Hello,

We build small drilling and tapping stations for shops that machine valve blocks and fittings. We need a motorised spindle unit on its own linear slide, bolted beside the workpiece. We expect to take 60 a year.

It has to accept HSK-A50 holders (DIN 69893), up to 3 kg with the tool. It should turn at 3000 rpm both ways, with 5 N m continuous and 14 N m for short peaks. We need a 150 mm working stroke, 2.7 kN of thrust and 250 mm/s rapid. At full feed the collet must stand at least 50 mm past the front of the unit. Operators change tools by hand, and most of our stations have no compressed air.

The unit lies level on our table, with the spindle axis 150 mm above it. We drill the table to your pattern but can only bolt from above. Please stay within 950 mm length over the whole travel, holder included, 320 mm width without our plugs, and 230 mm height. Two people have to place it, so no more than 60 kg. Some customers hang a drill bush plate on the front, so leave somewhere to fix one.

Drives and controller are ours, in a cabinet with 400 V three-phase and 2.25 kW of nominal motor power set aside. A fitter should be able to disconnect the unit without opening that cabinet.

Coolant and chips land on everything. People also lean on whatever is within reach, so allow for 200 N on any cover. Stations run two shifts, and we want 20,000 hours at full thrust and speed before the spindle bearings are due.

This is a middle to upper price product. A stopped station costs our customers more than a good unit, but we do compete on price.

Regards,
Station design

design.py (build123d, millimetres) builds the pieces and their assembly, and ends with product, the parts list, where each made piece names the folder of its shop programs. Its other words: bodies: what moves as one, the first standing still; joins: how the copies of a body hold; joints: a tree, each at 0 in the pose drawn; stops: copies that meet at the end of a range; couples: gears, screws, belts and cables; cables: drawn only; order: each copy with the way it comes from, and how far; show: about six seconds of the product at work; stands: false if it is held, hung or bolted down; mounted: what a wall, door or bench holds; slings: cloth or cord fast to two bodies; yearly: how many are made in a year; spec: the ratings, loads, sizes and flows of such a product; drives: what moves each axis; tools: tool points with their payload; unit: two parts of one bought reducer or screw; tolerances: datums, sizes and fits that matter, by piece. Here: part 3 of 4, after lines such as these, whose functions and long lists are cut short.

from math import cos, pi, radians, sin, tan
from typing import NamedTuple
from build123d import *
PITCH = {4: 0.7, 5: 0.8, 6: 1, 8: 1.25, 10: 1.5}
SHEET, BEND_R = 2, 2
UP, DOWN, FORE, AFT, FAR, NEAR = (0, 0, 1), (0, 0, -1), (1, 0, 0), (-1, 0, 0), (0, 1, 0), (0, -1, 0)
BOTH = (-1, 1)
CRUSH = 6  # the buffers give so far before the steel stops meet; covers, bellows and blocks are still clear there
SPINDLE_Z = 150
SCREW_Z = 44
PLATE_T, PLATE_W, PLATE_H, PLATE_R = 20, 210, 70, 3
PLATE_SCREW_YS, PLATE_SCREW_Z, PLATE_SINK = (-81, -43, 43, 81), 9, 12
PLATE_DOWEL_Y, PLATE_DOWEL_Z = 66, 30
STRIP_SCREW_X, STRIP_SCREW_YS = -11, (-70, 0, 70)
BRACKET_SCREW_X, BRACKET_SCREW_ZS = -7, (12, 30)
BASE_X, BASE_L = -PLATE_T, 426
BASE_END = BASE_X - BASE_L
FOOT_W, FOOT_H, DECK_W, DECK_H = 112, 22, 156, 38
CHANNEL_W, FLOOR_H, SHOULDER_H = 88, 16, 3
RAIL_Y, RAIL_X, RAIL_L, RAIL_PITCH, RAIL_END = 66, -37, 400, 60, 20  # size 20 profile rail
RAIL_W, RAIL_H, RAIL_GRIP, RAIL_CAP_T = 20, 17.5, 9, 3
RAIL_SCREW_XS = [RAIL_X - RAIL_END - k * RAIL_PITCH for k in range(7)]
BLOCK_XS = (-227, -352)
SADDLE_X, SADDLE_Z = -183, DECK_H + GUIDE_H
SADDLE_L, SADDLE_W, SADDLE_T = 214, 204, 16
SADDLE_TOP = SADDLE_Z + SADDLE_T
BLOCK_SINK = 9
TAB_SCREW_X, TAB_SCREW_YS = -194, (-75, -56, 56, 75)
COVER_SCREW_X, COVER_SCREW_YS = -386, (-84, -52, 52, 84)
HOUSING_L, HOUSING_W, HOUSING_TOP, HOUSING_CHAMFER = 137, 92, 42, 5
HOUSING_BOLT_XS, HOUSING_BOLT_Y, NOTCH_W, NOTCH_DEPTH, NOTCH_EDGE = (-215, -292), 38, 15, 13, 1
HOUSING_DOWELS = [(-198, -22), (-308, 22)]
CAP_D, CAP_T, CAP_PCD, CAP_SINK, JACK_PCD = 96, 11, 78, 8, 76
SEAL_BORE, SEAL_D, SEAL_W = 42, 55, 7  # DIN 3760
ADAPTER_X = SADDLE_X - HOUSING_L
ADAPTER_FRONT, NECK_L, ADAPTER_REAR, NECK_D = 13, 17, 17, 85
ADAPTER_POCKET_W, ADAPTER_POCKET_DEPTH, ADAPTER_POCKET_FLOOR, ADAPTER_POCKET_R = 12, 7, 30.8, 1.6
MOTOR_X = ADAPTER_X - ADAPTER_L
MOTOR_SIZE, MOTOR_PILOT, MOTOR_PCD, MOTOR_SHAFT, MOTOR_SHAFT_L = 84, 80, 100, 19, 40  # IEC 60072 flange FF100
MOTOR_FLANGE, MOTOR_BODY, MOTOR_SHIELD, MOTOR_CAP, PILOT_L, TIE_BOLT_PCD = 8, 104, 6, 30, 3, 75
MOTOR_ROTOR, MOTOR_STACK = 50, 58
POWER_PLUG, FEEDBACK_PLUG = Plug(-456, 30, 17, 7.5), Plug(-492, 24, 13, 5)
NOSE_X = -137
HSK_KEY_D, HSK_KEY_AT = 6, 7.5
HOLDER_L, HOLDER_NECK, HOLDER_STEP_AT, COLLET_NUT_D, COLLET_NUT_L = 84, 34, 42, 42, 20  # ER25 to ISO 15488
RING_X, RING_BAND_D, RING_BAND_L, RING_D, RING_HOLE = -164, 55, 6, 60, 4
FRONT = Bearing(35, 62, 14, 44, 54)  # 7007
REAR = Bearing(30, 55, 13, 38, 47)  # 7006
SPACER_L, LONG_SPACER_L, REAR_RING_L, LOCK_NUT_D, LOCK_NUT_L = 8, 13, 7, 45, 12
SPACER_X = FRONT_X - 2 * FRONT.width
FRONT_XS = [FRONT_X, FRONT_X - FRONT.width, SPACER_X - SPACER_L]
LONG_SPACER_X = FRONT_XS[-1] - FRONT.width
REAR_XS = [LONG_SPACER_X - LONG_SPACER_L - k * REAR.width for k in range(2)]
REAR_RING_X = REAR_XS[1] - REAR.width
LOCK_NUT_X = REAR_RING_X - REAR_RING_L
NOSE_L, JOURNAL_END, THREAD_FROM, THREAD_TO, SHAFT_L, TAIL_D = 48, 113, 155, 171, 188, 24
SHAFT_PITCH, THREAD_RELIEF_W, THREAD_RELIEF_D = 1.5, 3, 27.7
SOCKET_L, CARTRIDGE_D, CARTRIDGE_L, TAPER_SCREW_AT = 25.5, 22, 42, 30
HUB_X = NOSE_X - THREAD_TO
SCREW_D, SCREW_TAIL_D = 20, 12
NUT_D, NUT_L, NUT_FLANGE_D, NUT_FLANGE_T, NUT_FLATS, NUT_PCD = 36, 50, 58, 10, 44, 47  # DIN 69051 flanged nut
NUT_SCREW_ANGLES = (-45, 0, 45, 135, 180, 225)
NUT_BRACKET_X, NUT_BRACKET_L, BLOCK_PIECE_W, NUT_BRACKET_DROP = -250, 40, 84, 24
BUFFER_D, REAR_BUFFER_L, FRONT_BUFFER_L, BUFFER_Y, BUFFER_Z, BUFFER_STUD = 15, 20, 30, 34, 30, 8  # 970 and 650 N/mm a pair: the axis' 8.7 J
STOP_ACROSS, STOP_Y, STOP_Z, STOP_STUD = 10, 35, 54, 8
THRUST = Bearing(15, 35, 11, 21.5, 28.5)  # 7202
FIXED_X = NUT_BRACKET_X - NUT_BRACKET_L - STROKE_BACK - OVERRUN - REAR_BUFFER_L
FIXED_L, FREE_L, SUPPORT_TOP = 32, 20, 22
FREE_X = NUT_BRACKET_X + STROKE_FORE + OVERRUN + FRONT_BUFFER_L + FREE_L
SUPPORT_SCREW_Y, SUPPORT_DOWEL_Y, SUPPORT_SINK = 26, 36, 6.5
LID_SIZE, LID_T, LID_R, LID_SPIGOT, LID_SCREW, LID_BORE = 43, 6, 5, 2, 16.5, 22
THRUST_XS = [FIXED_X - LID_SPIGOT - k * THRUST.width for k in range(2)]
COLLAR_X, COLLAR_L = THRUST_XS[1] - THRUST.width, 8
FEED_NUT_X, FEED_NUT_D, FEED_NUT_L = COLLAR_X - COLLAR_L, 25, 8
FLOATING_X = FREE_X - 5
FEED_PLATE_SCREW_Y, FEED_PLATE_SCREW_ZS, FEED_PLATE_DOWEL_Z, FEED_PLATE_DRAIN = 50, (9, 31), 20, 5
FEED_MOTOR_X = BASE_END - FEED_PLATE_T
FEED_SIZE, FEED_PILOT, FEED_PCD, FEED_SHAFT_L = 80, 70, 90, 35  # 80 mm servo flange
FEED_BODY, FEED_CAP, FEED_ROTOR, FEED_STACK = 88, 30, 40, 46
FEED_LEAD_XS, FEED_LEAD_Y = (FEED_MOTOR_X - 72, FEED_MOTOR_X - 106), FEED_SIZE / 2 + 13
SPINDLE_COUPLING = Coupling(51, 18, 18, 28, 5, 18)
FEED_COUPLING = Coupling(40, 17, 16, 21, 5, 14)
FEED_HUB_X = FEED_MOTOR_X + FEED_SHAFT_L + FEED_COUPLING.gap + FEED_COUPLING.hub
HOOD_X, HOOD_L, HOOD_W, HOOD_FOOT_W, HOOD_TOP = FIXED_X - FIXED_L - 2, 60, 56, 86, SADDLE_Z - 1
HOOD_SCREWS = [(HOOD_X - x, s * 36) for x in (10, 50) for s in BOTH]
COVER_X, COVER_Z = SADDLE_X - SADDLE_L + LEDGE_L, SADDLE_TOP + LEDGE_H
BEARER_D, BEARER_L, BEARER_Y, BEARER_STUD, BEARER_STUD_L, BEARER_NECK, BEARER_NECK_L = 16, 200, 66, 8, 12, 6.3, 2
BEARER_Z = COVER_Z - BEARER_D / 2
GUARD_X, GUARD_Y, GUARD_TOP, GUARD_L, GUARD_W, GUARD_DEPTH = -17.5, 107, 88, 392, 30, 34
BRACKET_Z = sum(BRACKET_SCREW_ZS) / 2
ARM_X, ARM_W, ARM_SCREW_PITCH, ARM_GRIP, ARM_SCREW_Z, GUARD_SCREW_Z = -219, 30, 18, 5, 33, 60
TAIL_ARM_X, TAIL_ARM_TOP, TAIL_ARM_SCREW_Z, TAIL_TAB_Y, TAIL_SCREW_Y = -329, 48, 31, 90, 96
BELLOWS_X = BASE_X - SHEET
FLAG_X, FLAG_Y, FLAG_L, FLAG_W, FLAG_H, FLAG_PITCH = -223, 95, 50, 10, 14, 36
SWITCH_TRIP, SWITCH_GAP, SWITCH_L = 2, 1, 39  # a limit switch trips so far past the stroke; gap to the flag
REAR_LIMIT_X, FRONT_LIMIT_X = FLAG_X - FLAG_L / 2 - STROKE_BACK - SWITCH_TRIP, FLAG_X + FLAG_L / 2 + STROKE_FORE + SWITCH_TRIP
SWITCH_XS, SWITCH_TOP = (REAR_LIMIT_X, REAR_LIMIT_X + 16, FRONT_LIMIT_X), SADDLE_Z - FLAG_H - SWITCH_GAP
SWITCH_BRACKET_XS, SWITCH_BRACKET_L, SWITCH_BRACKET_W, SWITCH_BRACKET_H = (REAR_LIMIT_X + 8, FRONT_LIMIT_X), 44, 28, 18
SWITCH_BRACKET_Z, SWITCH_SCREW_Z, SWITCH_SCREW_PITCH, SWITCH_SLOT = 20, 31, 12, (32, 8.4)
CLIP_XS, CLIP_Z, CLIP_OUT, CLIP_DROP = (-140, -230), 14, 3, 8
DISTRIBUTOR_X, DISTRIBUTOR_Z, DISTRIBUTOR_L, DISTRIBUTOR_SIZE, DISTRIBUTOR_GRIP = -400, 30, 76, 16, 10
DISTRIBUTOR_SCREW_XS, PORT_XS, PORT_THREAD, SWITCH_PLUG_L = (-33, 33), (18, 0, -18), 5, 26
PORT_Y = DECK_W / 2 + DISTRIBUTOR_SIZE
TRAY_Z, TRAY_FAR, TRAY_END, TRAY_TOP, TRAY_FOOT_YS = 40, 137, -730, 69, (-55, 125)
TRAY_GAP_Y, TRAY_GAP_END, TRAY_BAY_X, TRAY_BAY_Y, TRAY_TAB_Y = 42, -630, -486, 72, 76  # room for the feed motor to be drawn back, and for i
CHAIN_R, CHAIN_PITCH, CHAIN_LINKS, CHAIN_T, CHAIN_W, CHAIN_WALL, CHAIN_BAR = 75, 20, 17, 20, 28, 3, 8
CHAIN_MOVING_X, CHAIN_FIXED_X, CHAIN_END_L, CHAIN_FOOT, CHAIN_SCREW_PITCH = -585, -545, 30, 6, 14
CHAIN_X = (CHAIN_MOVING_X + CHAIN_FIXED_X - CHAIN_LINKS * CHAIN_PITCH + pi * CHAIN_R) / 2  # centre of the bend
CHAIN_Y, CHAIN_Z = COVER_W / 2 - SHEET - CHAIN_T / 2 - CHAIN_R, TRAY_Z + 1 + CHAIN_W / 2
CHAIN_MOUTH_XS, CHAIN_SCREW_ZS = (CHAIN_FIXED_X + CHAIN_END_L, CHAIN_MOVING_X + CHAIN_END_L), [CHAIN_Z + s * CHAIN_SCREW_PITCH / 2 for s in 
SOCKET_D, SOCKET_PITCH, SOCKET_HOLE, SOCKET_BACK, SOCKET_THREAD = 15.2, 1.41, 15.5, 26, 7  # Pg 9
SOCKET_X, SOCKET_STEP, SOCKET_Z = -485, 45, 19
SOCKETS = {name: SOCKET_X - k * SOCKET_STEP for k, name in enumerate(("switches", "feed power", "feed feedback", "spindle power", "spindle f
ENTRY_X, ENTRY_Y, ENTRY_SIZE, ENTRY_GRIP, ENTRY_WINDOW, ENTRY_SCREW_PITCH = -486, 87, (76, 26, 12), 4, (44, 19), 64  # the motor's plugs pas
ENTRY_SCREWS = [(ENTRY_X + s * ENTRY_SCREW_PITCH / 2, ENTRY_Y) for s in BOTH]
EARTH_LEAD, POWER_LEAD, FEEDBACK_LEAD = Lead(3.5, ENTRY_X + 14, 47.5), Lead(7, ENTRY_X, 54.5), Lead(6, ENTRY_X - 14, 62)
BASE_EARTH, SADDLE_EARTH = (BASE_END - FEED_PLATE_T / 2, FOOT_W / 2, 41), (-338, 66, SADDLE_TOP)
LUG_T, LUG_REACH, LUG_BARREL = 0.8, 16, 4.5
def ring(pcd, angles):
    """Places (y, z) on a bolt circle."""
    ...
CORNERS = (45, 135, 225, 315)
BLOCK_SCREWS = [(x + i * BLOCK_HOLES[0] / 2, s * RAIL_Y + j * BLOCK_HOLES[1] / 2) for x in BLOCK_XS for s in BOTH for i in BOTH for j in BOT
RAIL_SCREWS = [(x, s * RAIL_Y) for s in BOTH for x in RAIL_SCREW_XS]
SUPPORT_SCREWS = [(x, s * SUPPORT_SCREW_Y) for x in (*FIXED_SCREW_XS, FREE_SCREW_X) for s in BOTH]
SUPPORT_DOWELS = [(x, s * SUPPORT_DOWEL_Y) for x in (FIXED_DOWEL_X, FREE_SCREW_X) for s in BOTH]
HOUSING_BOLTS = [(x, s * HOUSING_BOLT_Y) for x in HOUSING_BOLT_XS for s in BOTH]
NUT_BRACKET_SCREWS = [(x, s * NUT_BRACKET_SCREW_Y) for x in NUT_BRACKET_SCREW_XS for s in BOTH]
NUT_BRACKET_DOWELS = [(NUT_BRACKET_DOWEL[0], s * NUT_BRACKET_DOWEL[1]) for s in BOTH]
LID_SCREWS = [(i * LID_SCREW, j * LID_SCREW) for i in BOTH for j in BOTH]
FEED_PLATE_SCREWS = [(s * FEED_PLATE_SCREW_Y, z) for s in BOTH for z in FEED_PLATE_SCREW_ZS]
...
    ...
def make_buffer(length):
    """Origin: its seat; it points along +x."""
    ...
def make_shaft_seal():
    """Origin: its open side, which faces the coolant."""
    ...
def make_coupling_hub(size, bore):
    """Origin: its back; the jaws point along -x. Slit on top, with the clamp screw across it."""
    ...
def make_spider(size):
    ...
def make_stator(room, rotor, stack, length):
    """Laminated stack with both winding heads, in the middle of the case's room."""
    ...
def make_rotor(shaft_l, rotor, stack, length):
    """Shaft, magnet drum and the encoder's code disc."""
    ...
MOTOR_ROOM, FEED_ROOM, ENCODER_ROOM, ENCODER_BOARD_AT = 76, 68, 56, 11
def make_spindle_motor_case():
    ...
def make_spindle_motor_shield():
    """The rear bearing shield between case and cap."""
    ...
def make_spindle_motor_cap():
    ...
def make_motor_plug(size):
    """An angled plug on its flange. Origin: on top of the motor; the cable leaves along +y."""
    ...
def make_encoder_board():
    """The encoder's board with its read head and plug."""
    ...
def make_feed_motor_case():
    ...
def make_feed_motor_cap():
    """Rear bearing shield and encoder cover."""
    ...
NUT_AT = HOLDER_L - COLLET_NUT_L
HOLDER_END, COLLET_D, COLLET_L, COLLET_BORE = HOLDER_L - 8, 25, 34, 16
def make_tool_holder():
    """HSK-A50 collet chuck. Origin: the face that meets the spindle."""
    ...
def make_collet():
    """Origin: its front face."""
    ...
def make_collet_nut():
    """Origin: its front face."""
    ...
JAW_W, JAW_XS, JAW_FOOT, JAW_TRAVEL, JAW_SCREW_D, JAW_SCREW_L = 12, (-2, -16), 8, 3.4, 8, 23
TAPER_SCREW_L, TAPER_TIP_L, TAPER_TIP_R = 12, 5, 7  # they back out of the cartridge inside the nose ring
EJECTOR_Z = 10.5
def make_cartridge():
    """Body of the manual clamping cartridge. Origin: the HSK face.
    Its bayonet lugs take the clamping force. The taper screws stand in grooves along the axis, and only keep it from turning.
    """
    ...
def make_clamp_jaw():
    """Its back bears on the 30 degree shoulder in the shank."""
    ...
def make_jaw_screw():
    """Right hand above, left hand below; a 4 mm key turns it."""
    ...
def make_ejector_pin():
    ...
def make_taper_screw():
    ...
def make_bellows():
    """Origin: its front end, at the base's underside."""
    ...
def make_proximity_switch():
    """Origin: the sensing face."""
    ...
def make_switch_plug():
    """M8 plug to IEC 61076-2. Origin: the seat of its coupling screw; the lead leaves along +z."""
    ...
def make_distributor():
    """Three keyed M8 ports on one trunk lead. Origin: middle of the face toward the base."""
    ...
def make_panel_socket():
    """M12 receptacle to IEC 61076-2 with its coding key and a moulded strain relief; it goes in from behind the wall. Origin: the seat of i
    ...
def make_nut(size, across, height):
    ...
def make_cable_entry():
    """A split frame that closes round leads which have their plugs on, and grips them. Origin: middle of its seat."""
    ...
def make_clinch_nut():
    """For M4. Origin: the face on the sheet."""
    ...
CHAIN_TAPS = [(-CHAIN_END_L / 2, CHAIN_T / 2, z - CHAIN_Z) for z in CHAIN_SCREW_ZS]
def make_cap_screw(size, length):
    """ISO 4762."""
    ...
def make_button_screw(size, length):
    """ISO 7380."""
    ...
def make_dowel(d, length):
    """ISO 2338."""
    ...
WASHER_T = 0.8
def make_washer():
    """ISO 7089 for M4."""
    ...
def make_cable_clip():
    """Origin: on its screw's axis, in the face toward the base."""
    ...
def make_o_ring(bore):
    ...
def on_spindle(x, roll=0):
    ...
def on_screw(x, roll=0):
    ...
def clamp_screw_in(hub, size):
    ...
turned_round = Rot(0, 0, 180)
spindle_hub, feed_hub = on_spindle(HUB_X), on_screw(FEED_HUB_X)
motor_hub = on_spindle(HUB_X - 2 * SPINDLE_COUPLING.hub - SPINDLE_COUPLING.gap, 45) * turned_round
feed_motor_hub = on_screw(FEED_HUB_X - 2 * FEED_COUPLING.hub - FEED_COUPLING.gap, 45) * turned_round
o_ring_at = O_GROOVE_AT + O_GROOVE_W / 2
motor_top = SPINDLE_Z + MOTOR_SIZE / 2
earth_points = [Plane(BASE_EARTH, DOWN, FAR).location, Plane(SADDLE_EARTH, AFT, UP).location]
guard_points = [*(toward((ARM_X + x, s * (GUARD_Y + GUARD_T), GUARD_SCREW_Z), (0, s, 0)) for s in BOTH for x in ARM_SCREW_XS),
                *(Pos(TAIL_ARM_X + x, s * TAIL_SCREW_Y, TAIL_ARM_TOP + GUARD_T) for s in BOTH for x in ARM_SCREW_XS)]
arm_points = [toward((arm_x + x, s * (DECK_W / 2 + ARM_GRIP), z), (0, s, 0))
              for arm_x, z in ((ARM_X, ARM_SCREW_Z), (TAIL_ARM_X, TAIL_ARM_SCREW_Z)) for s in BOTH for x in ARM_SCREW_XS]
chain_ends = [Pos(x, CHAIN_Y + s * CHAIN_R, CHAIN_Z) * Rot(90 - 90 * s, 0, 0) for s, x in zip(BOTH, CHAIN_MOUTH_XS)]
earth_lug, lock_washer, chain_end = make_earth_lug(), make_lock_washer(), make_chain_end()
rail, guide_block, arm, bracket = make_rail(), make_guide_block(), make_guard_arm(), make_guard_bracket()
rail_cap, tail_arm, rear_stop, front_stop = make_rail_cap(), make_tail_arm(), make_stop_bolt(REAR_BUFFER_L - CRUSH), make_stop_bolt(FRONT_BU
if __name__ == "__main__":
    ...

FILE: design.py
    rear_buffer, front_buffer, bearer, clip, washer = make_buffer(REAR_BUFFER_L), make_buffer(FRONT_BUFFER_L), make_cover_bearer(), make_cable_clip(), make_washer()
    front_inner, front_outer, rear_inner, rear_outer = make_inner_ring(FRONT), make_outer_ring(FRONT), make_inner_ring(REAR), make_outer_ring(REAR)
    thrust_inner, thrust_outer = make_inner_ring(THRUST), make_outer_ring(THRUST)
    jaw, taper_screw, encoder_board = make_clamp_jaw(), make_taper_screw(), make_encoder_board()
    switch, switch_nut, switch_bracket = make_proximity_switch(), make_nut(8, 13, 4), make_switch_bracket()
    socket, socket_nut, switch_plug, clinch_nut = make_panel_socket(), make_nut(SOCKET_D, 18, 3), make_switch_plug(), make_clinch_nut()
    m4x16, m5x12, m5x16, m5x20 = make_cap_screw(4, 16), make_cap_screw(5, 12), make_cap_screw(5, 16), make_cap_screw(5, 20)
    m4x12, m6x20, m6x25, m6x55 = make_cap_screw(4, 12), make_cap_screw(6, 20), make_cap_screw(6, 25), make_cap_screw(6, 55)
    m8x16, m8x20, m8x35, m8x100 = make_cap_screw(8, 16), make_cap_screw(8, 20), make_cap_screw(8, 35), make_cap_screw(8, 100)
    button4, button5, dowel6, dowel6x20, dowel8 = make_button_screw(4, 8), make_button_screw(5, 10), make_dowel(6, 16), make_dowel(6, 20), make_dowel(8, 20)

    assembly = Compound(children=[
        Pos(BASE_X, 0, 0) * make_base(),  # Base-1
        Pos(0, 0, 0) * make_end_plate(),  # End plate-1
        *[toward((-PLATE_SINK, y, PLATE_SCREW_Z), FORE) * m8x20 for y in PLATE_SCREW_YS],  # End plate screw
        *[toward((BASE_X - 10, s * PLATE_DOWEL_Y, PLATE_DOWEL_Z), FORE) * dowel6 for s in BOTH],  # End plate dowel
        *[Pos(RAIL_X, s * RAIL_Y, DECK_H) * rail for s in BOTH],  # Guide rail
        *[Pos(x, y, DECK_H + RAIL_GRIP) * m5x20 for x, y in RAIL_SCREWS],  # Rail screw
        *[Pos(x, y, DECK_H + RAIL_H) * rail_cap for x, y in RAIL_SCREWS],  # Rail cap
        *[Pos(x, s * RAIL_Y, DECK_H) * Rot(0, 0, 180 * k) * guide_block for k, x in enumerate(BLOCK_XS) for s in BOTH],  # Guide block

        on_screw(0) * make_ball_screw(),  # Ball screw-1
        on_screw(NUT_BRACKET_X) * make_ball_nut(),  # Ball nut-1
        on_screw(NUT_BRACKET_X) * make_nut_bracket(),  # Nut bracket-1
        *[on_screw(NUT_BRACKET_X) * toward((NUT_FLANGE_T, y, z), FORE) * m6x20 for y, z in ring(NUT_PCD, NUT_SCREW_ANGLES)],  # Nut flange screw
        on_screw(FIXED_X) * make_fixed_support(),  # Fixed support-1
        on_screw(FIXED_X) * make_bearing_cover(),  # Bearing cover-1
        *[on_screw(FIXED_X) * toward((LID_T, y, z), FORE) * m4x12 for y, z in LID_SCREWS],  # Bearing cover screw
        *[on_screw(x) * thrust_inner for x in THRUST_XS],  # Thrust bearing inner ring
        *[on_screw(x) * thrust_outer for x in THRUST_XS],  # Thrust bearing outer ring
        on_screw(COLLAR_X) * make_screw_collar(),  # Screw collar-1
        on_screw(FEED_NUT_X) * make_lock_nut(THRUST, FEED_NUT_D, FEED_NUT_L),  # Feed lock nut-1
        on_screw(FREE_X) * make_free_support(),  # Free support-1
        on_screw(FLOATING_X) * thrust_inner,  # Floating bearing inner ring-1
        on_screw(FLOATING_X) * thrust_outer,  # Floating bearing outer ring-1
        on_screw(FLOATING_X) * make_circlip(),  # Circlip-1
        *[Pos(x, y, SCREW_Z + SUPPORT_TOP - SUPPORT_SINK) * m6x55 for x, y in SUPPORT_SCREWS],  # Support screw
        *[Pos(x, y, FLOOR_H - 10) * dowel6 for x, y in SUPPORT_DOWELS],  # Support dowel
        *[Pos(FIXED_X, s * BUFFER_Y, BUFFER_Z) * rear_buffer for s in BOTH],  # Rear buffer
        *[Pos(FREE_X - FREE_L, s * BUFFER_Y, BUFFER_Z) * turned_round * front_buffer for s in BOTH],  # Front buffer
        *[Pos(FIXED_X, s * STOP_Y, STOP_Z) * rear_stop for s in BOTH],  # Rear stop bolt
        *[Pos(FREE_X - FREE_L, s * STOP_Y, STOP_Z) * turned_round * front_stop for s in BOTH],  # Front stop bolt
        feed_hub * make_coupling_hub(FEED_COUPLING, SCREW_TAIL_D),  # Screw hub-1
        on_screw(FEED_HUB_X - FEED_COUPLING.hub) * make_spider(FEED_COUPLING),  # Feed spider-1
        feed_motor_hub * make_coupling_hub(FEED_COUPLING, MOTOR_SHAFT),  # Feed motor hub-1
        *[clamp_screw_in(hub, FEED_COUPLING) * m5x12 for hub in (feed_hub, feed_motor_hub)],  # Feed hub screw
        on_screw(BASE_END) * make_feed_motor_plate(),  # Feed motor plate-1
        *[toward((FEED_MOTOR_X, y, z), AFT) * m6x25 for y, z in FEED_PLATE_SCREWS],  # Motor plate screw
        *[toward((BASE_END + 10, s * FEED_PLATE_SCREW_Y, FEED_PLATE_DOWEL_Z), AFT) * dowel6 for s in BOTH],  # Motor plate dowel
        on_screw(FEED_MOTOR_X) * make_feed_motor_case(),  # Feed motor case-1
        on_screw(FEED_MOTOR_X) * make_stator(FEED_ROOM, FEED_ROTOR, FEED_STACK, FEED_BODY),  # Feed motor stator-1
        on_screw(FEED_MOTOR_X) * make_rotor(FEED_SHAFT_L, FEED_ROTOR, FEED_STACK, FEED_BODY),  # Feed motor rotor-1
        on_screw(FEED_MOTOR_X - FEED_BODY) * make_feed_motor_cap(),  # Feed motor cap-1
        on_screw(FEED_MOTOR_X - FEED_BODY - MOTOR_SHIELD - ENCODER_BOARD_AT, -90) * encoder_board,  # Feed encoder-1
        *[on_screw(FEED_MOTOR_X) * toward((-MOTOR_FLANGE, y, z), AFT) * m6x20 for y, z in ring(FEED_PCD, CORNERS)],  # Feed motor screw
        Pos(HOOD_X, 0, FLOOR_H) * make_coupling_guard(),  # Coupling guard-1
        *[Pos(x, y, FLOOR_H + SHEET) * button4 for x, y in HOOD_SCREWS],  # Coupling guard screw

        Pos(SADDLE_X, 0, SADDLE_Z) * make_saddle(),  # Saddle-1
        *[Pos(x, y, SADDLE_TOP - BLOCK_SINK) * m5x12 for x, y in BLOCK_SCREWS],  # Block screw
        *[Pos(x, y, SADDLE_Z + PLINTH_TOP - 9) * m8x35 for x, y in NUT_BRACKET_SCREWS],  # Nut bracket screw
        *[Pos(x, y, SCREW_Z + NUT_BRACKET_TOP - 10) * dowel6x20 for x, y in NUT_BRACKET_DOWELS],  # Nut bracket dowel
        Pos(NUT_BRACKET_X, 0, SCREW_Z + NUT_BRACKET_TOP) * make_fitting_plate(),  # Fitting plate-1
        Pos(FLAG_X, FLAG_Y, SADDLE_Z) * make_switch_flag(),  # Switch flag-1
        *[Pos(FLAG_X + x, FLAG_Y, SADDLE_TOP - 5) * m4x16 for x in FLAG_SCREW_XS],  # Flag screw

        on_spindle(SADDLE_X) * make_spindle_housing(),  # Spindle housing-1
        *[Pos(x, y, SPINDLE_Z + HOUSING_TOP - NOTCH_DEPTH) * m8x100 for x, y in HOUSING_BOLTS],  # Housing bolt
        *[Pos(x, y, SADDLE_Z + PLINTH_TOP - 11) * dowel8 for x, y in HOUSING_DOWELS],  # Housing dowel
        on_spindle(SADDLE_X) * make_front_cap(),  # Front cap-1
        on_spindle(SADDLE_X - o_ring_at) * Rot(0, 90, 0) * make_o_ring(59),  # Cap O-ring-1
        on_spindle(SADDLE_X + SEAL_X) * make_shaft_seal(),  # Shaft seal-1
        *[on_spindle(SADDLE_X) * toward((CAP_T - CAP_SINK, y, z), FORE) * m8x16 for y, z in ring(CAP_PCD, CORNERS)],  # Cap screw with thread lock
        on_spindle(NOSE_X) * make_spindle_shaft(),  # Spindle shaft-1
        on_spindle(RING_X) * make_nose_ring(),  # Nose ring-1
        *[on_spindle(x) * front_inner for x in FRONT_XS],  # Front bearing inner ring
        *[on_spindle(x) * front_outer for x in FRONT_XS],  # Front bearing outer ring
        on_spindle(SPACER_X) * make_inner_spacer(),  # Inner spacer-1
        on_spindle(SPACER_X) * make_outer_spacer(),  # Outer spacer-1
        on_spindle(LONG_SPACER_X) * make_long_spacer(),  # Long spacer-1
        *[on_spindle(x) * rear_inner for x in REAR_XS],  # Rear bearing inner ring
        *[on_spindle(x) * rear_outer for x in REAR_XS],  # Rear bearing outer ring
        on_spindle(REAR_RING_X) * make_rear_labyrinth_ring(),  # Rear labyrinth ring-1

        on_spindle(LOCK_NUT_X) * make_lock_nut(REAR, LOCK_NUT_D, LOCK_NUT_L),  # Spindle lock nut-1
        spindle_hub * make_coupling_hub(SPINDLE_COUPLING, TAIL_D),  # Spindle hub-1
        on_spindle(HUB_X - SPINDLE_COUPLING.hub) * make_spider(SPINDLE_COUPLING),  # Spindle spider-1
        motor_hub * make_coupling_hub(SPINDLE_COUPLING, MOTOR_SHAFT),  # Spindle motor hub-1
        *[clamp_screw_in(hub, SPINDLE_COUPLING) * m5x16 for hub in (spindle_hub, motor_hub)],  # Spindle hub screw
        on_spindle(ADAPTER_X) * make_motor_adapter(),  # Motor adapter-1
        on_spindle(ADAPTER_X + o_ring_at) * Rot(0, 90, 0) * make_o_ring(65),  # Adapter O-ring-1
        *[on_spindle(ADAPTER_X) * toward((ADAPTER_POCKET_DEPTH - ADAPTER_FRONT, y, z), AFT) * m5x16 for y, z in ring(MOTOR_PCD, CORNERS)],  # Adapter screw
        on_spindle(MOTOR_X) * make_spindle_motor_case(),  # Spindle motor case-1
        on_spindle(MOTOR_X) * make_stator(MOTOR_ROOM, MOTOR_ROTOR, MOTOR_STACK, MOTOR_BODY),  # Spindle motor stator-1
        on_spindle(MOTOR_X) * make_rotor(MOTOR_SHAFT_L, MOTOR_ROTOR, MOTOR_STACK, MOTOR_BODY),  # Spindle motor rotor-1
        on_spindle(MOTOR_X - MOTOR_BODY) * make_spindle_motor_shield(),  # Spindle motor shield-1
        on_spindle(MOTOR_X - MOTOR_BODY - MOTOR_SHIELD) * make_spindle_motor_cap(),  # Spindle motor cap-1
        on_spindle(MOTOR_X - MOTOR_BODY - MOTOR_SHIELD - ENCODER_BOARD_AT) * encoder_board,  # Spindle encoder-1
        Pos(POWER_PLUG.x, 0, motor_top) * make_motor_plug(POWER_PLUG),  # Power plug-1
        Pos(FEEDBACK_PLUG.x, 0, motor_top) * make_motor_plug(FEEDBACK_PLUG),  # Feedback plug-1
        *[on_spindle(MOTOR_X) * toward((-MOTOR_FLANGE, y, z), AFT) * m6x20 for y, z in ring(MOTOR_PCD, CORNERS)],  # Spindle motor screw

        on_spindle(NOSE_X) * make_cartridge(),  # Clamping cartridge-1
        *[on_spindle(NOSE_X, roll) * jaw for roll in (0, 180)],  # Cartridge jaw
        on_spindle(NOSE_X - HSK_KEY_AT) * make_jaw_screw(),  # Cartridge screw-1
        on_spindle(NOSE_X) * Pos(0, 0, EJECTOR_Z) * make_ejector_pin(),  # Ejector pin-1
        *[on_spindle(NOSE_X - TAPER_SCREW_AT, roll) * Pos(0, 0, TAPER_TIP_R + TAPER_SCREW_L) * taper_screw for roll in (0, 180)],  # Taper screw
        on_spindle(NOSE_X) * make_tool_holder(),  # Tool holder-1
        on_spindle(NOSE_X + HOLDER_L) * make_collet(),  # Collet-1
        on_spindle(NOSE_X + HOLDER_L) * make_collet_nut(),  # Collet nut-1

        Pos(BELLOWS_X, 0, 0) * make_bellows(),  # Bellows-1
        Pos(BELLOWS_X, 0, PLATE_H) * make_front_bellows_frame(),  # Front bellows frame-1
        *[Pos(STRIP_SCREW_X, y, PLATE_H + SHEET) * button4 for y in STRIP_SCREW_YS],  # Strip screw
        Pos(REAR_FRAME_X, 0, REAR_FRAME_Z) * make_rear_bellows_frame(),  # Rear bellows frame-1
        *[Pos(TAB_SCREW_X, y, REAR_FRAME_Z) * button4 for y in TAB_SCREW_YS],  # Tab screw with thread lock
        *[Pos(SADDLE_X - SADDLE_L, s * BEARER_Y, BEARER_Z) * bearer for s in BOTH],  # Cover bearer
        Pos(COVER_X, 0, COVER_Z) * make_rear_cover(),  # Rear cover-1
        *[Pos(COVER_SCREW_X, y, COVER_Z + SHEET) * button5 for y in COVER_SCREW_YS],  # Cover screw
        Pos(GUARD_X, -GUARD_Y, GUARD_TOP) * make_near_guard(),  # Near guard-1
        Pos(GUARD_X, GUARD_Y, GUARD_TOP) * make_far_guard(),  # Far guard-1
        *[Pos(GUARD_X, s * PLATE_W / 2, BRACKET_Z) * Rot(90 - 90 * s, 0, 0) * bracket for s in BOTH],  # Guard bracket
        *[toward((BRACKET_SCREW_X, s * (PLATE_W / 2 + SHEET), z), (0, s, 0)) * button4 for s in BOTH for z in BRACKET_SCREW_ZS],  # Guard bracket screw
        *[Pos(ARM_X, s * DECK_W / 2, 0) * Rot(0, 0, 90 - 90 * s) * arm for s in BOTH],  # Guard arm
        *[Pos(TAIL_ARM_X, s * DECK_W / 2, 0) * Rot(0, 0, 90 - 90 * s) * tail_arm for s in BOTH],  # Tail arm
        *[point * m5x12 for point in arm_points],  # Arm screw
        *[point * washer for point in guard_points],  # Guard washer
        *[point * Pos(0, 0, WASHER_T) * button4 for point in guard_points],  # Guard screw

        *[Pos(x, DECK_W / 2, SWITCH_BRACKET_Z) * switch_bracket for x in SWITCH_BRACKET_XS],  # Switch bracket
        *[toward((x, DECK_W / 2 + SHEET, SWITCH_SCREW_Z), FAR) * button5 for x in SWITCH_SCREW_XS],  # Switch bracket screw
        *[Pos(x, FLAG_Y, SWITCH_TOP) * switch for x in SWITCH_XS],  # Proximity switch
        *[Pos(x, FLAG_Y, z) * switch_nut for z in (SWITCH_BRACKET_Z + SHEET, SWITCH_BRACKET_Z - 4) for x in SWITCH_XS],  # Switch nut
        Pos(DISTRIBUTOR_X, DECK_W / 2, DISTRIBUTOR_Z) * make_distributor(),  # Switch distributor-1
        *[toward((DISTRIBUTOR_X + x, DECK_W / 2 + DISTRIBUTOR_GRIP, DISTRIBUTOR_Z), FAR) * m4x16 for x in DISTRIBUTOR_SCREW_XS],  # Distributor screw
        *[toward((DISTRIBUTOR_X + x, PORT_Y, DISTRIBUTOR_Z), FAR) * switch_plug for x in PORT_XS],  # Switch plug
        Pos(0, 0, 0) * make_cable_tray(),  # Cable tray-1
        *[toward((FEED_MOTOR_X - SHEET, y, z), AFT) * button5 for y, z in TRAY_SCREWS],  # Tray screw
        *[Pos(x, TRAY_FAR - SHEET, SOCKET_Z) * Rot(0, 0, 90) * socket for x in SOCKETS.values()],  # Panel socket
        *[toward((x, TRAY_FAR, SOCKET_Z), FAR) * socket_nut for x in SOCKETS.values()],  # Socket nut
        chain_ends[0] * chain_end,  # Chain fixed end-1
        chain_ends[1] * chain_end,  # Chain moving end-1
        *[end * toward(tap, FAR) * Pos(0, 0, SHEET) * button4 for end in chain_ends for tap in CHAIN_TAPS],  # Chain screw
        *[Pos(x, FOOT_W / 2, CLIP_Z) * clip for x in CLIP_XS],  # Cable clip
        *[toward((x, FOOT_W / 2 + 1, CLIP_Z), FAR) * button4 for x in CLIP_XS],  # Clip screw
        Pos(ENTRY_X, ENTRY_Y, COVER_Z + SHEET) * make_cable_entry(),  # Cable entry-1
        *[toward((x, y, COVER_Z), DOWN) * clinch_nut for x, y in ENTRY_SCREWS],  # Entry nut
        *[Pos(x, y, COVER_Z + SHEET + ENTRY_GRIP) * m4x12 for x, y in ENTRY_SCREWS],  # Entry screw
        *[point * earth_lug for point in earth_points],  # Earth lug
        *[point * Pos(0, 0, LUG_T) * lock_washer for point in earth_points],  # Earth lock washer
        *[point * Pos(0, 0, LUG_T + 1) * button5 for point in earth_points],  # Earth screw
    ])


# ================================================================ the product
def copies(name, count, first=1):
    return [f"{name}-{k}" for k in range(first, first + count)]


def one(*names):
    return [f"{name}-1" for name in names]


def made(folder, material, finish):
    return {"folder": folder, "material": material, "finish": finish}


def bought(name, finish="steel", material="steel", grams=None, **more):
    return {"bought": name, "finish": finish, "material": material, **({"grams": grams} if grams else {}), **more}


def thread(male, d, pitch, start, end):
    return {"male": male, "d": d, "pitch": pitch, "from": list(start), "to": list(end)}


def hub_thread(size):
    return [thread(False, size.screw, PITCH[size.screw], (-size.hub / 2, -0.75, size.screw_r), (-size.hub / 2, -size.d / 3, size.screw_r))]


def put(names, way=None, travel=0, **more):
    return {"put": names, **({"from": list(way), "travel": travel} if way else {}), **more}


def bearing_rings(name, k):
    return [f"{name} inner ring-{k}", f"{name} outer ring-{k}"]


def earth_point(k, way):
    return [put([f"Earth {name}-{k}"], way, 15) for name in ("lug", "lock washer", "screw")]


def both_sides(name, count, travel, first=1):
    """Steps for copies that come from the near and from the far side."""
    return [put(copies(name, count, first), NEAR, travel), put(copies(name, count, first + count), FAR, travel)]


def switch_steps(k, bracket_x):
    """A switch comes with both nuts on, from the far side and along its bracket's slot."""
    steps = [put([f"Proximity switch-{k}"]), put([f"Switch nut-{k}"], UP, 40), put([f"Switch nut-{k + 3}"], DOWN, 10)]
    clear = bracket_x + SWITCH_BRACKET_L / 2 + 4.5 - SWITCH_XS[k - 1]
    return [{"group": f"switch {k}", "steps": steps}, put([f"@switch {k}"], path=[[clear, 0, 0], [0, 30, 0]])]


def guard_steps(k, name, way):
    """A guard comes with its bracket and its tail arm on."""
    steps = [put([f"{name}-1"]), put([f"Guard bracket-{k}"], FORE, 20), put([f"Tail arm-{k}"], DOWN, 10),
             put(copies("Guard washer", 2, 3 + 2 * k), UP, 10), put(copies("Guard screw", 2, 3 + 2 * k), UP, 15)]
    return [{"group": name.lower(), "steps": steps}, put([f"@{name.lower()}"], way, 40)]


GREEN, DARK, BLACK, ZINC = "#2c8a36 paint", "#4b4c4e paint", "blackened steel", "zinc steel"
IRON, C45, S235, S355, DC01, ALLOY = "cast iron", "steel C45", "mild steel S235", "structural steel S355", "steel DC01", "alloy steel 42CrMo4"
SPINDLE_MOTOR = "AC servo motor 400 V 1.5 kW, 5 N m, 3000 rpm, 84 mm flange, with encoder and PTC thermal protector"
FEED_MOTOR = "AC servo motor 400 V 0.75 kW, 2.4 N m, 3000 rpm, 80 mm flange, with absolute multi-turn encoder and PTC thermal protector"
BALL_SCREW = "ground ball screw 20 x 5, grade C5, with preloaded flanged nut and long-term lubricator"
CARTRIDGE = "manual clamping cartridge HSK 50 with bayonet and drive lugs, 11 kN"
FRONT_BEARING = "sealed angular contact ball bearing 7007 B P4, 40 degrees, 35 x 62 x 14"  # each set is matched, lightly preloaded and greased for life
REAR_BEARING = "sealed angular contact ball bearing 7006 C P4, 15 degrees, 30 x 55 x 13"
THRUST_BEARING = "sealed angular contact ball bearing 7202, 15 x 35 x 11"
FLOATING_BEARING = "sealed deep groove ball bearing 6202-2RS, 15 x 35 x 11"
ENERGY_CHAIN = f"energy chain {CHAIN_T} x {CHAIN_W}, bend radius {CHAIN_R}, {CHAIN_LINKS} snap-open links, end brackets with M4 inserts and strain relief"
FASTENERS = {
    "ISO4762 M4x12": ["Bearing cover screw", "Entry screw"], "ISO4762 M4x16": ["Flag screw", "Distributor screw"], "ISO4762 M5x12": ["Block screw", "Arm screw", "Feed hub screw"],
    "ISO4762 M5x16": ["Adapter screw", "Spindle hub screw"], "ISO4762 M5x20": ["Rail screw"],
    "ISO4762 M6x20": ["Nut flange screw", "Feed motor screw", "Spindle motor screw"],
    "ISO4762 M6x25": ["Motor plate screw"], "ISO4762 M6x55": ["Support screw"], "ISO4762 M8x16": ["Cap screw with thread lock"], "ISO4762 M8x20": ["End plate screw"],
    "ISO4762 M8x35": ["Nut bracket screw"], "ISO4762 M8x100": ["Housing bolt"],
    "ISO7380 M4x8": ["Strip screw", "Tab screw with thread lock", "Guard screw", "Guard bracket screw", "Coupling guard screw", "Clip screw", "Chain screw"],
    "ISO7380 M5x10": ["Cover screw", "Switch bracket screw", "Earth screw", "Tray screw"],
}

PIECES = {
    "Base": made("base", IRON, GREEN),
    "End plate": made("end_plate", S235, GREEN),
    "Saddle": {**made("saddle", C45, "nickel"), "threads": [thread(False, BEARER_STUD, PITCH[BEARER_STUD], (x, y, z), (x + BEARER_STUD_L + 2, y, z))
                                                            for x, y, z in SADDLE_HOLES[-1].places]},
    "Nut bracket": made("nut_bracket", C45, BLACK),
    "Fixed support": made("fixed_support", C45, BLACK),
    "Free support": made("free_support", C45, BLACK),
    "Bearing cover": made("bearing_cover", C45, BLACK),
    "Feed motor plate": made("feed_motor_plate", C45, ZINC),
    "Screw collar": made("screw_collar", ALLOY, "steel"),
    "Fitting plate": made("fitting_plate", C45, "steel"),
    "Cover bearer": {**made("cover_bearer", ALLOY, BLACK), "threads": [thread(True, BEARER_STUD, PITCH[BEARER_STUD], (BEARER_NECK_L, 0, 0), (BEARER_STUD_L, 0, 0))]},
    "Guard arm": made("guard_arm", S235, BLACK),
    "Tail arm": made("tail_arm", S235, BLACK),
    "Switch flag": made("switch_flag", S235, ZINC),
    "Spindle housing": made("spindle_housing", IRON, GREEN),
    "Front cap": made("front_cap", C45, BLACK),
    "Motor adapter": made("motor_adapter", C45, GREEN),
    "Spindle shaft": made("spindle_shaft", "case-hardening steel 16MnCr5", "steel"),
    "Nose ring": made("nose_ring", ALLOY, "steel"),
    "Inner spacer": made("inner_spacer", ALLOY, "steel"),
    "Outer spacer": made("outer_spacer", ALLOY, "steel"),
    "Long spacer": made("long_spacer", ALLOY, "steel"),
    "Rear labyrinth ring": made("rear_labyrinth_ring", ALLOY, "steel"),
    "Rear cover": made("rear_cover", DC01, DARK),
    "Near guard": made("near_guard", S355, DARK),
    "Far guard": made("far_guard", S355, DARK),
    "Guard bracket": made("guard_bracket", DC01, DARK),
    "Front bellows frame": made("front_bellows_frame", DC01, DARK),
    "Rear bellows frame": made("rear_bellows_frame", DC01, "#3d5c43 paint"),
    "Coupling guard": made("coupling_guard", DC01, ZINC),
    "Switch bracket": made("switch_bracket", DC01, ZINC),
    "Cable tray": made("cable_tray", DC01, ZINC),

    "Guide rail": bought("profile rail size 20, 400 long", grams=880),
    "Rail cap": bought("plastic cap for the screw holes of profile rail size 20", "green plastic", "acetal (POM)"),
    "Guide block": bought("preloaded ball guide block for profile rail size 20", grams=300,
                          threads=[thread(False, 5, PITCH[5], (x, y, z), (x, y, z - 6)) for x, y, z in BLOCK_TAPS]),
    "Ball screw": bought(BALL_SCREW, grams=700, threads=[thread(True, THRUST.bore, 1, (FEED_NUT_X + 1, 0, 0), (FEED_HUB_X + 1, 0, 0))]),
    "Ball nut": bought(BALL_SCREW, grams=330),
    "Thrust bearing inner ring": bought(THRUST_BEARING, grams=15), "Thrust bearing outer ring": bought(THRUST_BEARING, grams=30),
    "Floating bearing inner ring": bought(FLOATING_BEARING, grams=15), "Floating bearing outer ring": bought(FLOATING_BEARING, grams=30),
    "Front bearing inner ring": bought(FRONT_BEARING, grams=55), "Front bearing outer ring": bought(FRONT_BEARING, grams=100),
    "Rear bearing inner ring": bought(REAR_BEARING, grams=40), "Rear bearing outer ring": bought(REAR_BEARING, grams=75),
    "Shaft seal": bought(f"radial shaft seal DIN 3760 AS {SEAL_BORE} x {SEAL_D} x {SEAL_W}", "#6b4a3a rubber", "rubber FKM", 12),
    "Feed lock nut": bought("precision lock nut M15 x 1, self-locking", BLACK, threads=[thread(False, THRUST.bore, 1, (0, 0, 0), (-FEED_NUT_L, 0, 0))]),
    "Spindle lock nut": bought("precision lock nut M30 x 1.5, self-locking", BLACK, threads=[thread(False, REAR.bore, SHAFT_PITCH, (0, 0, 0), (-LOCK_NUT_L, 0, 0))]),
    "Circlip": bought("circlip DIN 471 15 x 1", BLACK, "spring steel", flexible=True),
    **{f"{end} buffer": bought(f"polyurethane buffer {BUFFER_D} x {length}, 95 Shore A, with M4 stud", "#d9a520 plastic", "TPU", grams,
                               threads=[thread(True, 4, PITCH[4], (0, 0, 0), (-BUFFER_STUD, 0, 0))])
       for end, length, grams in (("Rear", REAR_BUFFER_L, 6), ("Front", FRONT_BUFFER_L, 8))},
    **{f"{end} stop bolt": bought(f"hardened hexagon stop bolt {STOP_ACROSS} x {length - CRUSH} with M5 stud", BLACK,
                                  threads=[thread(True, 5, PITCH[5], (0, 0, 0), (-STOP_STUD, 0, 0))])
       for end, length in (("Rear", REAR_BUFFER_L), ("Front", FRONT_BUFFER_L))},
    "Screw hub": bought("jaw coupling clamp hub 40 mm, bore 12", "aluminium", "aluminium", threads=hub_thread(FEED_COUPLING)),
    "Feed motor hub": bought("jaw coupling clamp hub 40 mm, bore 19", "aluminium", "aluminium", threads=hub_thread(FEED_COUPLING)),
    "Feed spider": bought("jaw coupling spider 40 mm, 98 Shore A, 17 N m", "#c0281e plastic", "TPU"),
    "Spindle hub": bought("jaw coupling clamp hub 51 mm, bore 24", "aluminium", "aluminium", threads=hub_thread(SPINDLE_COUPLING)),
    "Spindle motor hub": bought("jaw coupling clamp hub 51 mm, bore 19", "aluminium", "aluminium", threads=hub_thread(SPINDLE_COUPLING)),
    "Spindle spider": bought("jaw coupling spider 51 mm, 98 Shore A, 40 N m", "#c0281e plastic", "TPU"),
    "Feed motor case": bought(FEED_MOTOR, "#262626 paint", "aluminium", 720),
    "Feed motor stator": bought(FEED_MOTOR, "copper", "steel", 1100),
    "Feed motor rotor": bought(FEED_MOTOR, grams=640),
    "Feed motor cap": bought(FEED_MOTOR, "aluminium", "aluminium", 300),
    "Feed encoder": bought(FEED_MOTOR, "green plastic", "FR4", 12),
    "Spindle motor case": bought(SPINDLE_MOTOR, "#2b2b2b paint", "aluminium", 720),
    "Spindle motor stator": bought(SPINDLE_MOTOR, "copper", "steel", 1500),
    "Spindle motor rotor": bought(SPINDLE_MOTOR, grams=1200),
    "Spindle motor shield": bought(SPINDLE_MOTOR, "#f0443e paint", "aluminium", 100),
    "Spindle motor cap": bought(SPINDLE_MOTOR, "#b9b9b7 paint", "aluminium", 300),
    "Spindle encoder": bought(SPINDLE_MOTOR, "green plastic", "FR4", 12),
    "Power plug": bought(SPINDLE_MOTOR, "#c4c4c2 paint", "zinc", 45),
    "Feedback plug": bought(SPINDLE_MOTOR, "#c4c4c2 paint", "zinc", 22),
    "Clamping cartridge": bought(CARTRIDGE, BLACK),
    "Cartridge jaw": bought(CARTRIDGE),
    "Cartridge screw": bought(CARTRIDGE),
    "Ejector pin": bought(CARTRIDGE),
    "Taper screw": bought("taper point set screw M6 x 12, with locking patch", BLACK, threads=[thread(True, 6, PITCH[6], (0, 0, 0), (0, 0, TAPER_TIP_L - TAPER_SCREW_L))]),
    "Tool holder": bought("collet chuck HSK-A50 ER25", threads=[thread(True, 32, 1.5, (NUT_AT - 1, 0, 0), (HOLDER_END, 0, 0))]),
    "Collet": bought("collet ER25, 16 mm"),
    "Collet nut": bought("collet nut ER25 UM", "#55565a paint", threads=[thread(False, 32, 1.5, (-6, 0, 0), (-COLLET_NUT_L, 0, 0))]),
    "Bellows": bought("pleated way bellows 193 wide, 11 folds, coated polyester fabric", "#1e1e1e plastic", "fabric", 110),
    "Proximity switch": bought("inductive proximity switch M8, 24 V DC, PNP, 2 mm", "stainless steel", "stainless steel", 20,
                               threads=[thread(True, 8, 1, (0, 0, -1), (0, 0, -SWITCH_L))]),
    "Switch nut": {"bought": "ISO4035 M8x1"},
    "Switch plug": bought("M8 plug connector, 3 pins, moulded on a switch's lead", "black plastic", "TPU", 6, threads=[thread(True, 8, 1, (0, 0, 0), (0, 0, -PORT_THREAD))]),
    "Switch distributor": bought("passive sensor distributor, three M8 sockets, 30 V 2 A, IP67", "black plastic", "PBT-GF30", 35,
                                 threads=[thread(False, 8, 1, (x, DISTRIBUTOR_SIZE, 0), (x, DISTRIBUTOR_SIZE - PORT_THREAD - 2, 0)) for x in PORT_XS]),
    **{f"Chain {which} end": bought(ENERGY_CHAIN, "black plastic", "PA6-GF30", 60,
                                    threads=[thread(False, 4, PITCH[4], (x, y, z), (x, y - CHAIN_FOOT, z)) for x, y, z in CHAIN_TAPS]) for which in ("fixed", "moving")},
    "Panel socket": bought("coded M12 panel socket connector, rear mounting, with moulded-on lead, 630 V 12 A for power, 30 V 2 A for signals", "nickel", "brass", 22,
                           threads=[thread(True, SOCKET_D, SOCKET_PITCH, (0, 0, 0), (SOCKET_THREAD, 0, 0))]),
    "Socket nut": bought("lock nut Pg 9", "nickel", "brass", threads=[thread(False, SOCKET_D, SOCKET_PITCH, (0, 0, 0), (0, 0, 3))]),
    "Cable entry": bought("split cable entry frame with three strain relief grommets, IP65", "black plastic", "PA6", 25),
    "Entry nut": {"bought": "CLINCH M4"},
    "Cable clip": bought("coated steel P-clip for a 3 mm cable", "black plastic"),
    "Guard washer": {"bought": "ISO7089 M4"},
    "Earth lug": bought("crimp ring lug M5 for the earth wire, tinned copper", "nickel", "copper"),
    "Earth lock washer": bought("serrated lock washer DIN 6798 A 5.3", ZINC),
    "Cap O-ring": {"bought": "ORING 59x1.5", "material": "rubber NBR"},
    "Adapter O-ring": {"bought": "ORING 65x1.5", "material": "rubber NBR"},
    "Housing dowel": {"bought": "ISO2338 8x20"},
    "Nut bracket dowel": {"bought": "ISO2338 6x20"},
    **{name: {"bought": "ISO2338 6x16"} for name in ("End plate dowel", "Support dowel", "Motor plate dowel")},
    **{name: {"bought": size, "finish": BLACK} for size, names in FASTENERS.items() for name in names},
}

FEED_MOTOR_PARTS = one("Feed motor case", "Feed motor stator", "Feed motor cap", "Feed encoder")
SPINDLE_MOTOR_PARTS = one("Spindle motor case", "Spindle motor stator", "Spindle motor shield", "Spindle motor cap", "Spindle encoder", "Power plug", "Feedback plug")
CARTRIDGE_PARTS = one("Clamping cartridge", "Cartridge screw", "Ejector pin") + copies("Cartridge jaw", 2)

BODIES = {
    "base": ["Base-1"],
    "saddle": [*one("Saddle", "Ball nut", "Nut bracket", "Switch flag", "Spindle housing", "Front cap", "Cap O-ring", "Outer spacer", "Motor adapter",
                    "Adapter O-ring", "Rear bellows frame", "Rear cover", "Fitting plate", "Shaft seal", "Cable entry", "Chain moving end"), *SPINDLE_MOTOR_PARTS,
               *copies("Guide block", 4), *copies("Block screw", 16), *copies("Nut flange screw", 6), *copies("Nut bracket screw", 4),
               *copies("Nut bracket dowel", 2), *copies("Flag screw", 2), *copies("Housing bolt", 4), *copies("Housing dowel", 2), *copies("Cap screw with thread lock", 4),
               *copies("Front bearing outer ring", 3), *copies("Rear bearing outer ring", 2), *copies("Adapter screw", 4), *copies("Spindle motor screw", 4),
               *copies("Tab screw with thread lock", 4), *copies("Cover screw", 4), *copies("Entry nut", 2), *copies("Entry screw", 2), *copies("Chain screw", 2, 3),
               *copies("Cover bearer", 2), "Earth lug-2", "Earth lock washer-2", "Earth screw-2"],
    "spindle": [*one("Spindle shaft", "Nose ring", "Inner spacer", "Long spacer", "Rear labyrinth ring", "Spindle lock nut", "Spindle hub", "Spindle spider",
                     "Spindle motor hub", "Spindle motor rotor", "Tool holder", "Collet", "Collet nut"), *CARTRIDGE_PARTS,
                *copies("Front bearing inner ring", 3), *copies("Rear bearing inner ring", 2), *copies("Spindle hub screw", 2), *copies("Taper screw", 2)],
    "screw": [*one("Ball screw", "Screw collar", "Feed lock nut", "Floating bearing inner ring", "Circlip", "Screw hub", "Feed spider", "Feed motor hub", "Feed motor rotor"),
              *copies("Thrust bearing inner ring", 2), *copies("Feed hub screw", 2)],
}

JOINS = [
    ["Screw hub-1", "Ball screw-1", "clamp"], ["Feed motor hub-1", "Feed motor rotor-1", "clamp"],
    ["Spindle hub-1", "Spindle shaft-1", "clamp"], ["Spindle motor hub-1", "Spindle motor rotor-1", "clamp"],
    ["Floating bearing inner ring-1", "Ball screw-1", "press"], ["Shaft seal-1", "Front cap-1", "press"],
    *[[nut, "Rear cover-1", "press"] for nut in copies("Entry nut", 2)],
    *[[cap, f"Guide rail-{1 + k // len(RAIL_SCREW_XS)}", "press"] for k, cap in enumerate(copies("Rail cap", 14))],
    ["Circlip-1", "Ball screw-1", "snap"],  # it is spread with pliers and let into its groove
    ["Guard bracket-1", "Near guard-1", "weld"], ["Guard bracket-2", "Far guard-1", "weld"],  # TIG, along the edge of the lap, before the powder coat
    ["Bellows-1", "Front bellows frame-1", "glue"], ["Bellows-1", "Rear bellows frame-1", "glue"],  # its end collars; the three are changed as one
    *[[dowel, "Base-1", "press"] for dowel in copies("End plate dowel", 2) + copies("Support dowel", 4) + copies("Motor plate dowel", 2)],
    *[[dowel, "Nut bracket-1", "press"] for dowel in copies("Nut bracket dowel", 2)],
    *[[dowel, "Saddle-1", "press"] for dowel in copies("Housing dowel", 2)],
]

# Screws, rods and nuts that come straight in here are turned in. The leads come with their plugs and sockets on; they are laid in clips, chain and
# cable entry as the work goes on, and plugged onto the spindle motor at the end, which no step says
ORDER = [
    put(["Base-1"]),
    put(copies("Support dowel", 4), UP, 40), put(copies("End plate dowel", 2), FORE, 20), put(copies("Motor plate dowel", 2), AFT, 20),
    put(copies("Guide rail", 2), UP, 30), put(copies("Rail screw", 14), UP, 30), put(copies("Rail cap", 14), UP, 10),
    put(copies("Guide block", 2), AFT, 290), put(copies("Guide block", 2, 3), AFT, 170),
    {"group": "feed screw", "steps": [
        put(one("Ball screw", "Ball nut")),
        put(["Nut bracket-1"], AFT, 170), put(copies("Nut flange screw", 6), FORE, 30), put(copies("Nut bracket dowel", 2), UP, 20),
        put(["Bearing cover-1"], AFT, 80), put(bearing_rings("Thrust bearing", 1), AFT, 70), put(bearing_rings("Thrust bearing", 2), AFT, 60),
        put(["Fixed support-1"], AFT, 70), put(copies("Bearing cover screw", 4), FORE, 20), put(["Screw collar-1"], AFT, 45), put(["Feed lock nut-1"], AFT, 35),
        put(["Screw hub-1"], AFT, 25), put(["Feed hub screw-1"], FAR, 30), put(["Feed spider-1"], AFT, 25),
        put(bearing_rings("Floating bearing", 1), FORE, 25), put(["Circlip-1"], FORE, 10), put(["Free support-1"], FORE, 30),
        put(copies("Rear stop bolt", 2), FORE, 12), put(copies("Front stop bolt", 2), AFT, 12), put(copies("Rear buffer", 2), FORE, 12), put(copies("Front buffer", 2), AFT, 12)]},
    put(["@feed screw"], UP, 70), put(copies("Support screw", 6), UP, 60),
    put(["Feed motor plate-1"], AFT, 20), put(copies("Motor plate screw", 4), AFT, 30),
    *earth_point(1, FAR),
    put(["Cable tray-1"], UP, 90), put(copies("Tray screw", 4), AFT, 15), put(copies("Panel socket", 5), NEAR, 20), put(copies("Socket nut", 5), FAR, 20),
    {"group": "feed motor", "steps": [put([*FEED_MOTOR_PARTS, "Feed motor rotor-1"]), put(["Feed motor hub-1"], FORE, 25),
                                      put(["Feed hub screw-2"], (0, -1, -1), 30)]},
    put(["@feed motor"], path=[[-50, 0, 0], [0, 0, 90]]), put(copies("Feed motor screw", 4), AFT, 135),
    put(["Chain fixed end-1"], UP, 50), put(copies("Chain screw", 2), NEAR, 15),
    put(["Coupling guard-1"], UP, 60), put(copies("Coupling guard screw", 4), UP, 60),
    *both_sides("Guard arm", 1, 20), *both_sides("Arm screw", 2, 40),
    put(copies("Switch bracket", 2), FAR, 20), put(copies("Switch bracket screw", 4), FAR, 40),
    *switch_steps(1, SWITCH_BRACKET_XS[0]), *switch_steps(2, SWITCH_BRACKET_XS[0]), *switch_steps(3, SWITCH_BRACKET_XS[1]),
    put(["Switch distributor-1"], FAR, 20), put(copies("Distributor screw", 2), FAR, 25), put(copies("Switch plug", 3), FAR, 15),
    put(copies("Cable clip", 2), FAR, 30), put(copies("Clip screw", 2), FAR, 30),
    {"group": "saddle", "steps": [put(["Saddle-1"]), put(copies("Housing dowel", 2), UP, 20), put(["Switch flag-1"], DOWN, 15),
                                  put(copies("Flag screw", 2), UP, 25), *earth_point(2, UP)]},
    put(["Fitting plate-1"], UP, 15), put(["@saddle"], UP, 40), put(copies("Block screw", 16), UP, 40), put(copies("Nut bracket screw", 4), UP, 50),
    put(copies("Cover bearer", 2), AFT, 15),
    {"group": "cover", "steps": [put(["Rear cover-1"]), put(copies("Entry nut", 2), DOWN, 5)]}, put(["@cover"], UP, 60), put(copies("Cover screw", 4), UP, 15),
    put(["Chain moving end-1"], AFT, 130), put(copies("Chain screw", 2, 3), FAR, 15), put(["Cable entry-1"], UP, 15), put(copies("Entry screw", 2), UP, 25),
    put(["End plate-1"], FORE, 20), put(copies("End plate screw", 4), FORE, 40),
    {"group": "bellows", "steps": [put(["Bellows-1"]), put(["Front bellows frame-1"], FORE, 20), put(["Rear bellows frame-1"], AFT, 20)]},
    put(["@bellows"], UP, 50), put(copies("Strip screw", 3), UP, 15), put(copies("Tab screw with thread lock", 4), UP, 15),
    *guard_steps(1, "Near guard", NEAR), *guard_steps(2, "Far guard", FAR), *both_sides("Arm screw", 2, 40, first=5),
    *both_sides("Guard bracket screw", 2, 25), *both_sides("Guard washer", 2, 35), *both_sides("Guard screw", 2, 35),
    {"group": "head", "steps": [
        put(["Spindle housing-1"]),
        {"group": "shaft", "steps": [
            put(["Spindle shaft-1"]),
            put(CARTRIDGE_PARTS, FORE, 55, turn={"at": [NOSE_X, 0, SPINDLE_Z], "axis": list(FORE), "angle": 90}),
            put(["Taper screw-1"], UP, 25), put(["Taper screw-2"], DOWN, 25),
            put(["Nose ring-1"], AFT, 170),
            {"group": "cap", "steps": [put(["Front cap-1"]), put(["Shaft seal-1"], AFT, 10), put(["Cap O-ring-1"], AFT, 15)]}, put(["@cap"], AFT, 160),
            put(bearing_rings("Front bearing", 1), AFT, 135), put(bearing_rings("Front bearing", 2), AFT, 120),
            put(["Inner spacer-1"], AFT, 105), put(["Outer spacer-1"], AFT, 105), put(bearing_rings("Front bearing", 3), AFT, 100), put(["Long spacer-1"], AFT, 85),
            put(bearing_rings("Rear bearing", 1), AFT, 70), put(bearing_rings("Rear bearing", 2), AFT, 55),
            put(["Rear labyrinth ring-1"], AFT, 45), put(["Spindle lock nut-1"], AFT, 40),
            put(["Spindle hub-1"], AFT, 25), put(["Spindle hub screw-1"], FAR, 35), put(["Spindle spider-1"], AFT, 25)]},
        put(["@shaft"], FORE, 170), put(copies("Cap screw with thread lock", 4), FORE, 30),
        {"group": "adapter", "steps": [put(["Motor adapter-1"]), put(["Adapter O-ring-1"], FORE, 10)]}, put(["@adapter"], AFT, 40),
        *[put(copies("Adapter screw", 2, first), path=[[-17, 0, 0], [0, 0, rise]]) for first, rise in ((1, 20), (3, -20))],
        {"group": "spindle motor", "steps": [put([*SPINDLE_MOTOR_PARTS, "Spindle motor rotor-1"]), put(["Spindle motor hub-1"], FORE, 45),
                                             put(["Spindle hub screw-2"], (0, -1, -1), 35)]},
        put(["@spindle motor"], AFT, 50), put(copies("Spindle motor screw", 4), AFT, 150)]},
    put(["@head"], UP, 40), put(copies("Housing bolt", 4), UP, 110),
    {"group": "tool", "steps": [put(["Tool holder-1"]), put(["Collet-1"], FORE, 35), put(["Collet nut-1"], FORE, 25)]},
    # a key in the cartridge's screw draws the jaws in for this step, and spreads them after it
    put(["@tool"], FORE, 40, aside={"Cartridge jaw-1": [0, 0, -JAW_TRAVEL], "Cartridge jaw-2": [0, 0, JAW_TRAVEL]}),
]


def cable(d, finish, *points):
    return {"d": d, "finish": finish, "through": [[body, list(place), list(way)] for body, place, way in points]}


def fixed(*points):
    return [("base", place, way) for place, way in points]


def moving(*points):
    return [("saddle", place, way) for place, way in points]


def at_socket(name):
    return (SOCKETS[name], TRAY_FAR - SHEET - SOCKET_BACK, SOCKET_Z), FAR


def round_chain(z):
    """From the chain's moving end round its bend to its fixed end."""
    far, near = CHAIN_Y + CHAIN_R, CHAIN_Y - CHAIN_R
    return [*moving(((CHAIN_MOVING_X, far, z), AFT), ((CHAIN_X, far, z), AFT)),
            *fixed(((CHAIN_X - CHAIN_R, CHAIN_Y, z), NEAR), ((CHAIN_X, near, z), FORE), ((CHAIN_FIXED_X, near, z), FORE))]


def through_chain(lead, name):
    """Down through the cable entry, round the chain, back under the tray's near leg, and across behind the feed motor to a socket."""
    far, near, drop, turn_z = CHAIN_Y + CHAIN_R, CHAIN_Y - CHAIN_R, 24, 33.5
    r, x = lead.z - turn_z, SOCKETS[name]
    return [*moving(((lead.x, ENTRY_Y, COVER_Z + SHEET + ENTRY_SIZE[2]), DOWN), ((lead.x, ENTRY_Y, lead.z + drop), DOWN), ((lead.x - drop, ENTRY_Y, lead.z), AFT),
                    ((CHAIN_MOUTH_XS[1], far, lead.z), AFT)), *round_chain(lead.z),
            *fixed(((CHAIN_MOUTH_XS[0], near, lead.z), FORE), ((CHAIN_MOUTH_XS[0] + r, near, turn_z), DOWN), ((CHAIN_MOUTH_XS[0], near, turn_z - r), AFT),
                   ((x + 40, near, turn_z - r), AFT), ((x, near + 40, turn_z - r), FAR), at_socket(name))]


def spindle_cable(name, plug, lead):
    """From the motor's plug in an arc down to the cable entry."""
    z = SPINDLE_Z + MOTOR_SIZE / 2 + plug.height
    return cable(lead.d, "black rubber", *moving(((plug.x, plug.width / 2, z), FAR), ((plug.x - 4, plug.width / 2 + 34, z - 16), (-0.2, 0.6, -0.75))), *through_chain(lead, name))

def saddle_earth_wire():
    """From the lug on the saddle, along the top of the cover, to the earth pin of the spindle's socket."""
    (x, y, z), lying, arch = SADDLE_EARTH, COVER_Z + SHEET + EARTH_LEAD.d / 2 + 0.5, 12
    top = COVER_Z + SHEET + ENTRY_SIZE[2] + arch
    points = moving(((x - LUG_REACH, y, z + LUG_BARREL / 2), AFT), ((COVER_X + 1, y, lying), AFT), ((EARTH_LEAD.x + 62, y, lying), AFT), ((EARTH_LEAD.x + arch, ENTRY_Y, top), AFT))
    return cable(EARTH_LEAD.d, "green-yellow plastic", *points, *through_chain(EARTH_LEAD, "spindle power"))


def feed_cable(name, x, finish):
    """From the motor's outlet down through the tray's bay."""
    return cable(6, finish, *fixed(((x, FEED_LEAD_Y, SCREW_Z - 5), FAR), ((x, TRAY_BAY_Y + 2, 29), (0, 0.75, -0.65)), at_socket(name)))


def switch_cable(k):
    """Back along the table and up to its plug; the front switch's long lead runs in clips along the foot."""
    x, port, out = SWITCH_XS[k], DISTRIBUTOR_X + PORT_XS[k], PORT_Y + SWITCH_PLUG_L
    lane, r = out + 10 + 4 * k, 10 + 4 * k
    if x == FRONT_LIMIT_X:
        way = [((x - 8, FLAG_Y - 8, 2), (-0.7, -0.7, 0)), *[((clip_x, FOOT_W / 2 + CLIP_OUT, CLIP_Z - CLIP_DROP), AFT) for clip_x in CLIP_XS],
               ((SWITCH_XS[1] + 22, FLAG_Y, 2), (-0.2, 1, 0)), ((SWITCH_XS[0] - 20, lane, 2), AFT)]
    else:
        way = [((x - 8, FLAG_Y + 8, 2), (-0.7, 0.7, 0)), ((SWITCH_XS[0] - 35, lane, 2), AFT)]
    return cable(3, "grey plastic", *fixed(((x, FLAG_Y, SWITCH_TOP - SWITCH_L), DOWN), *way, ((port + r, lane, DISTRIBUTOR_Z), AFT), ((port, out, DISTRIBUTOR_Z), NEAR)))
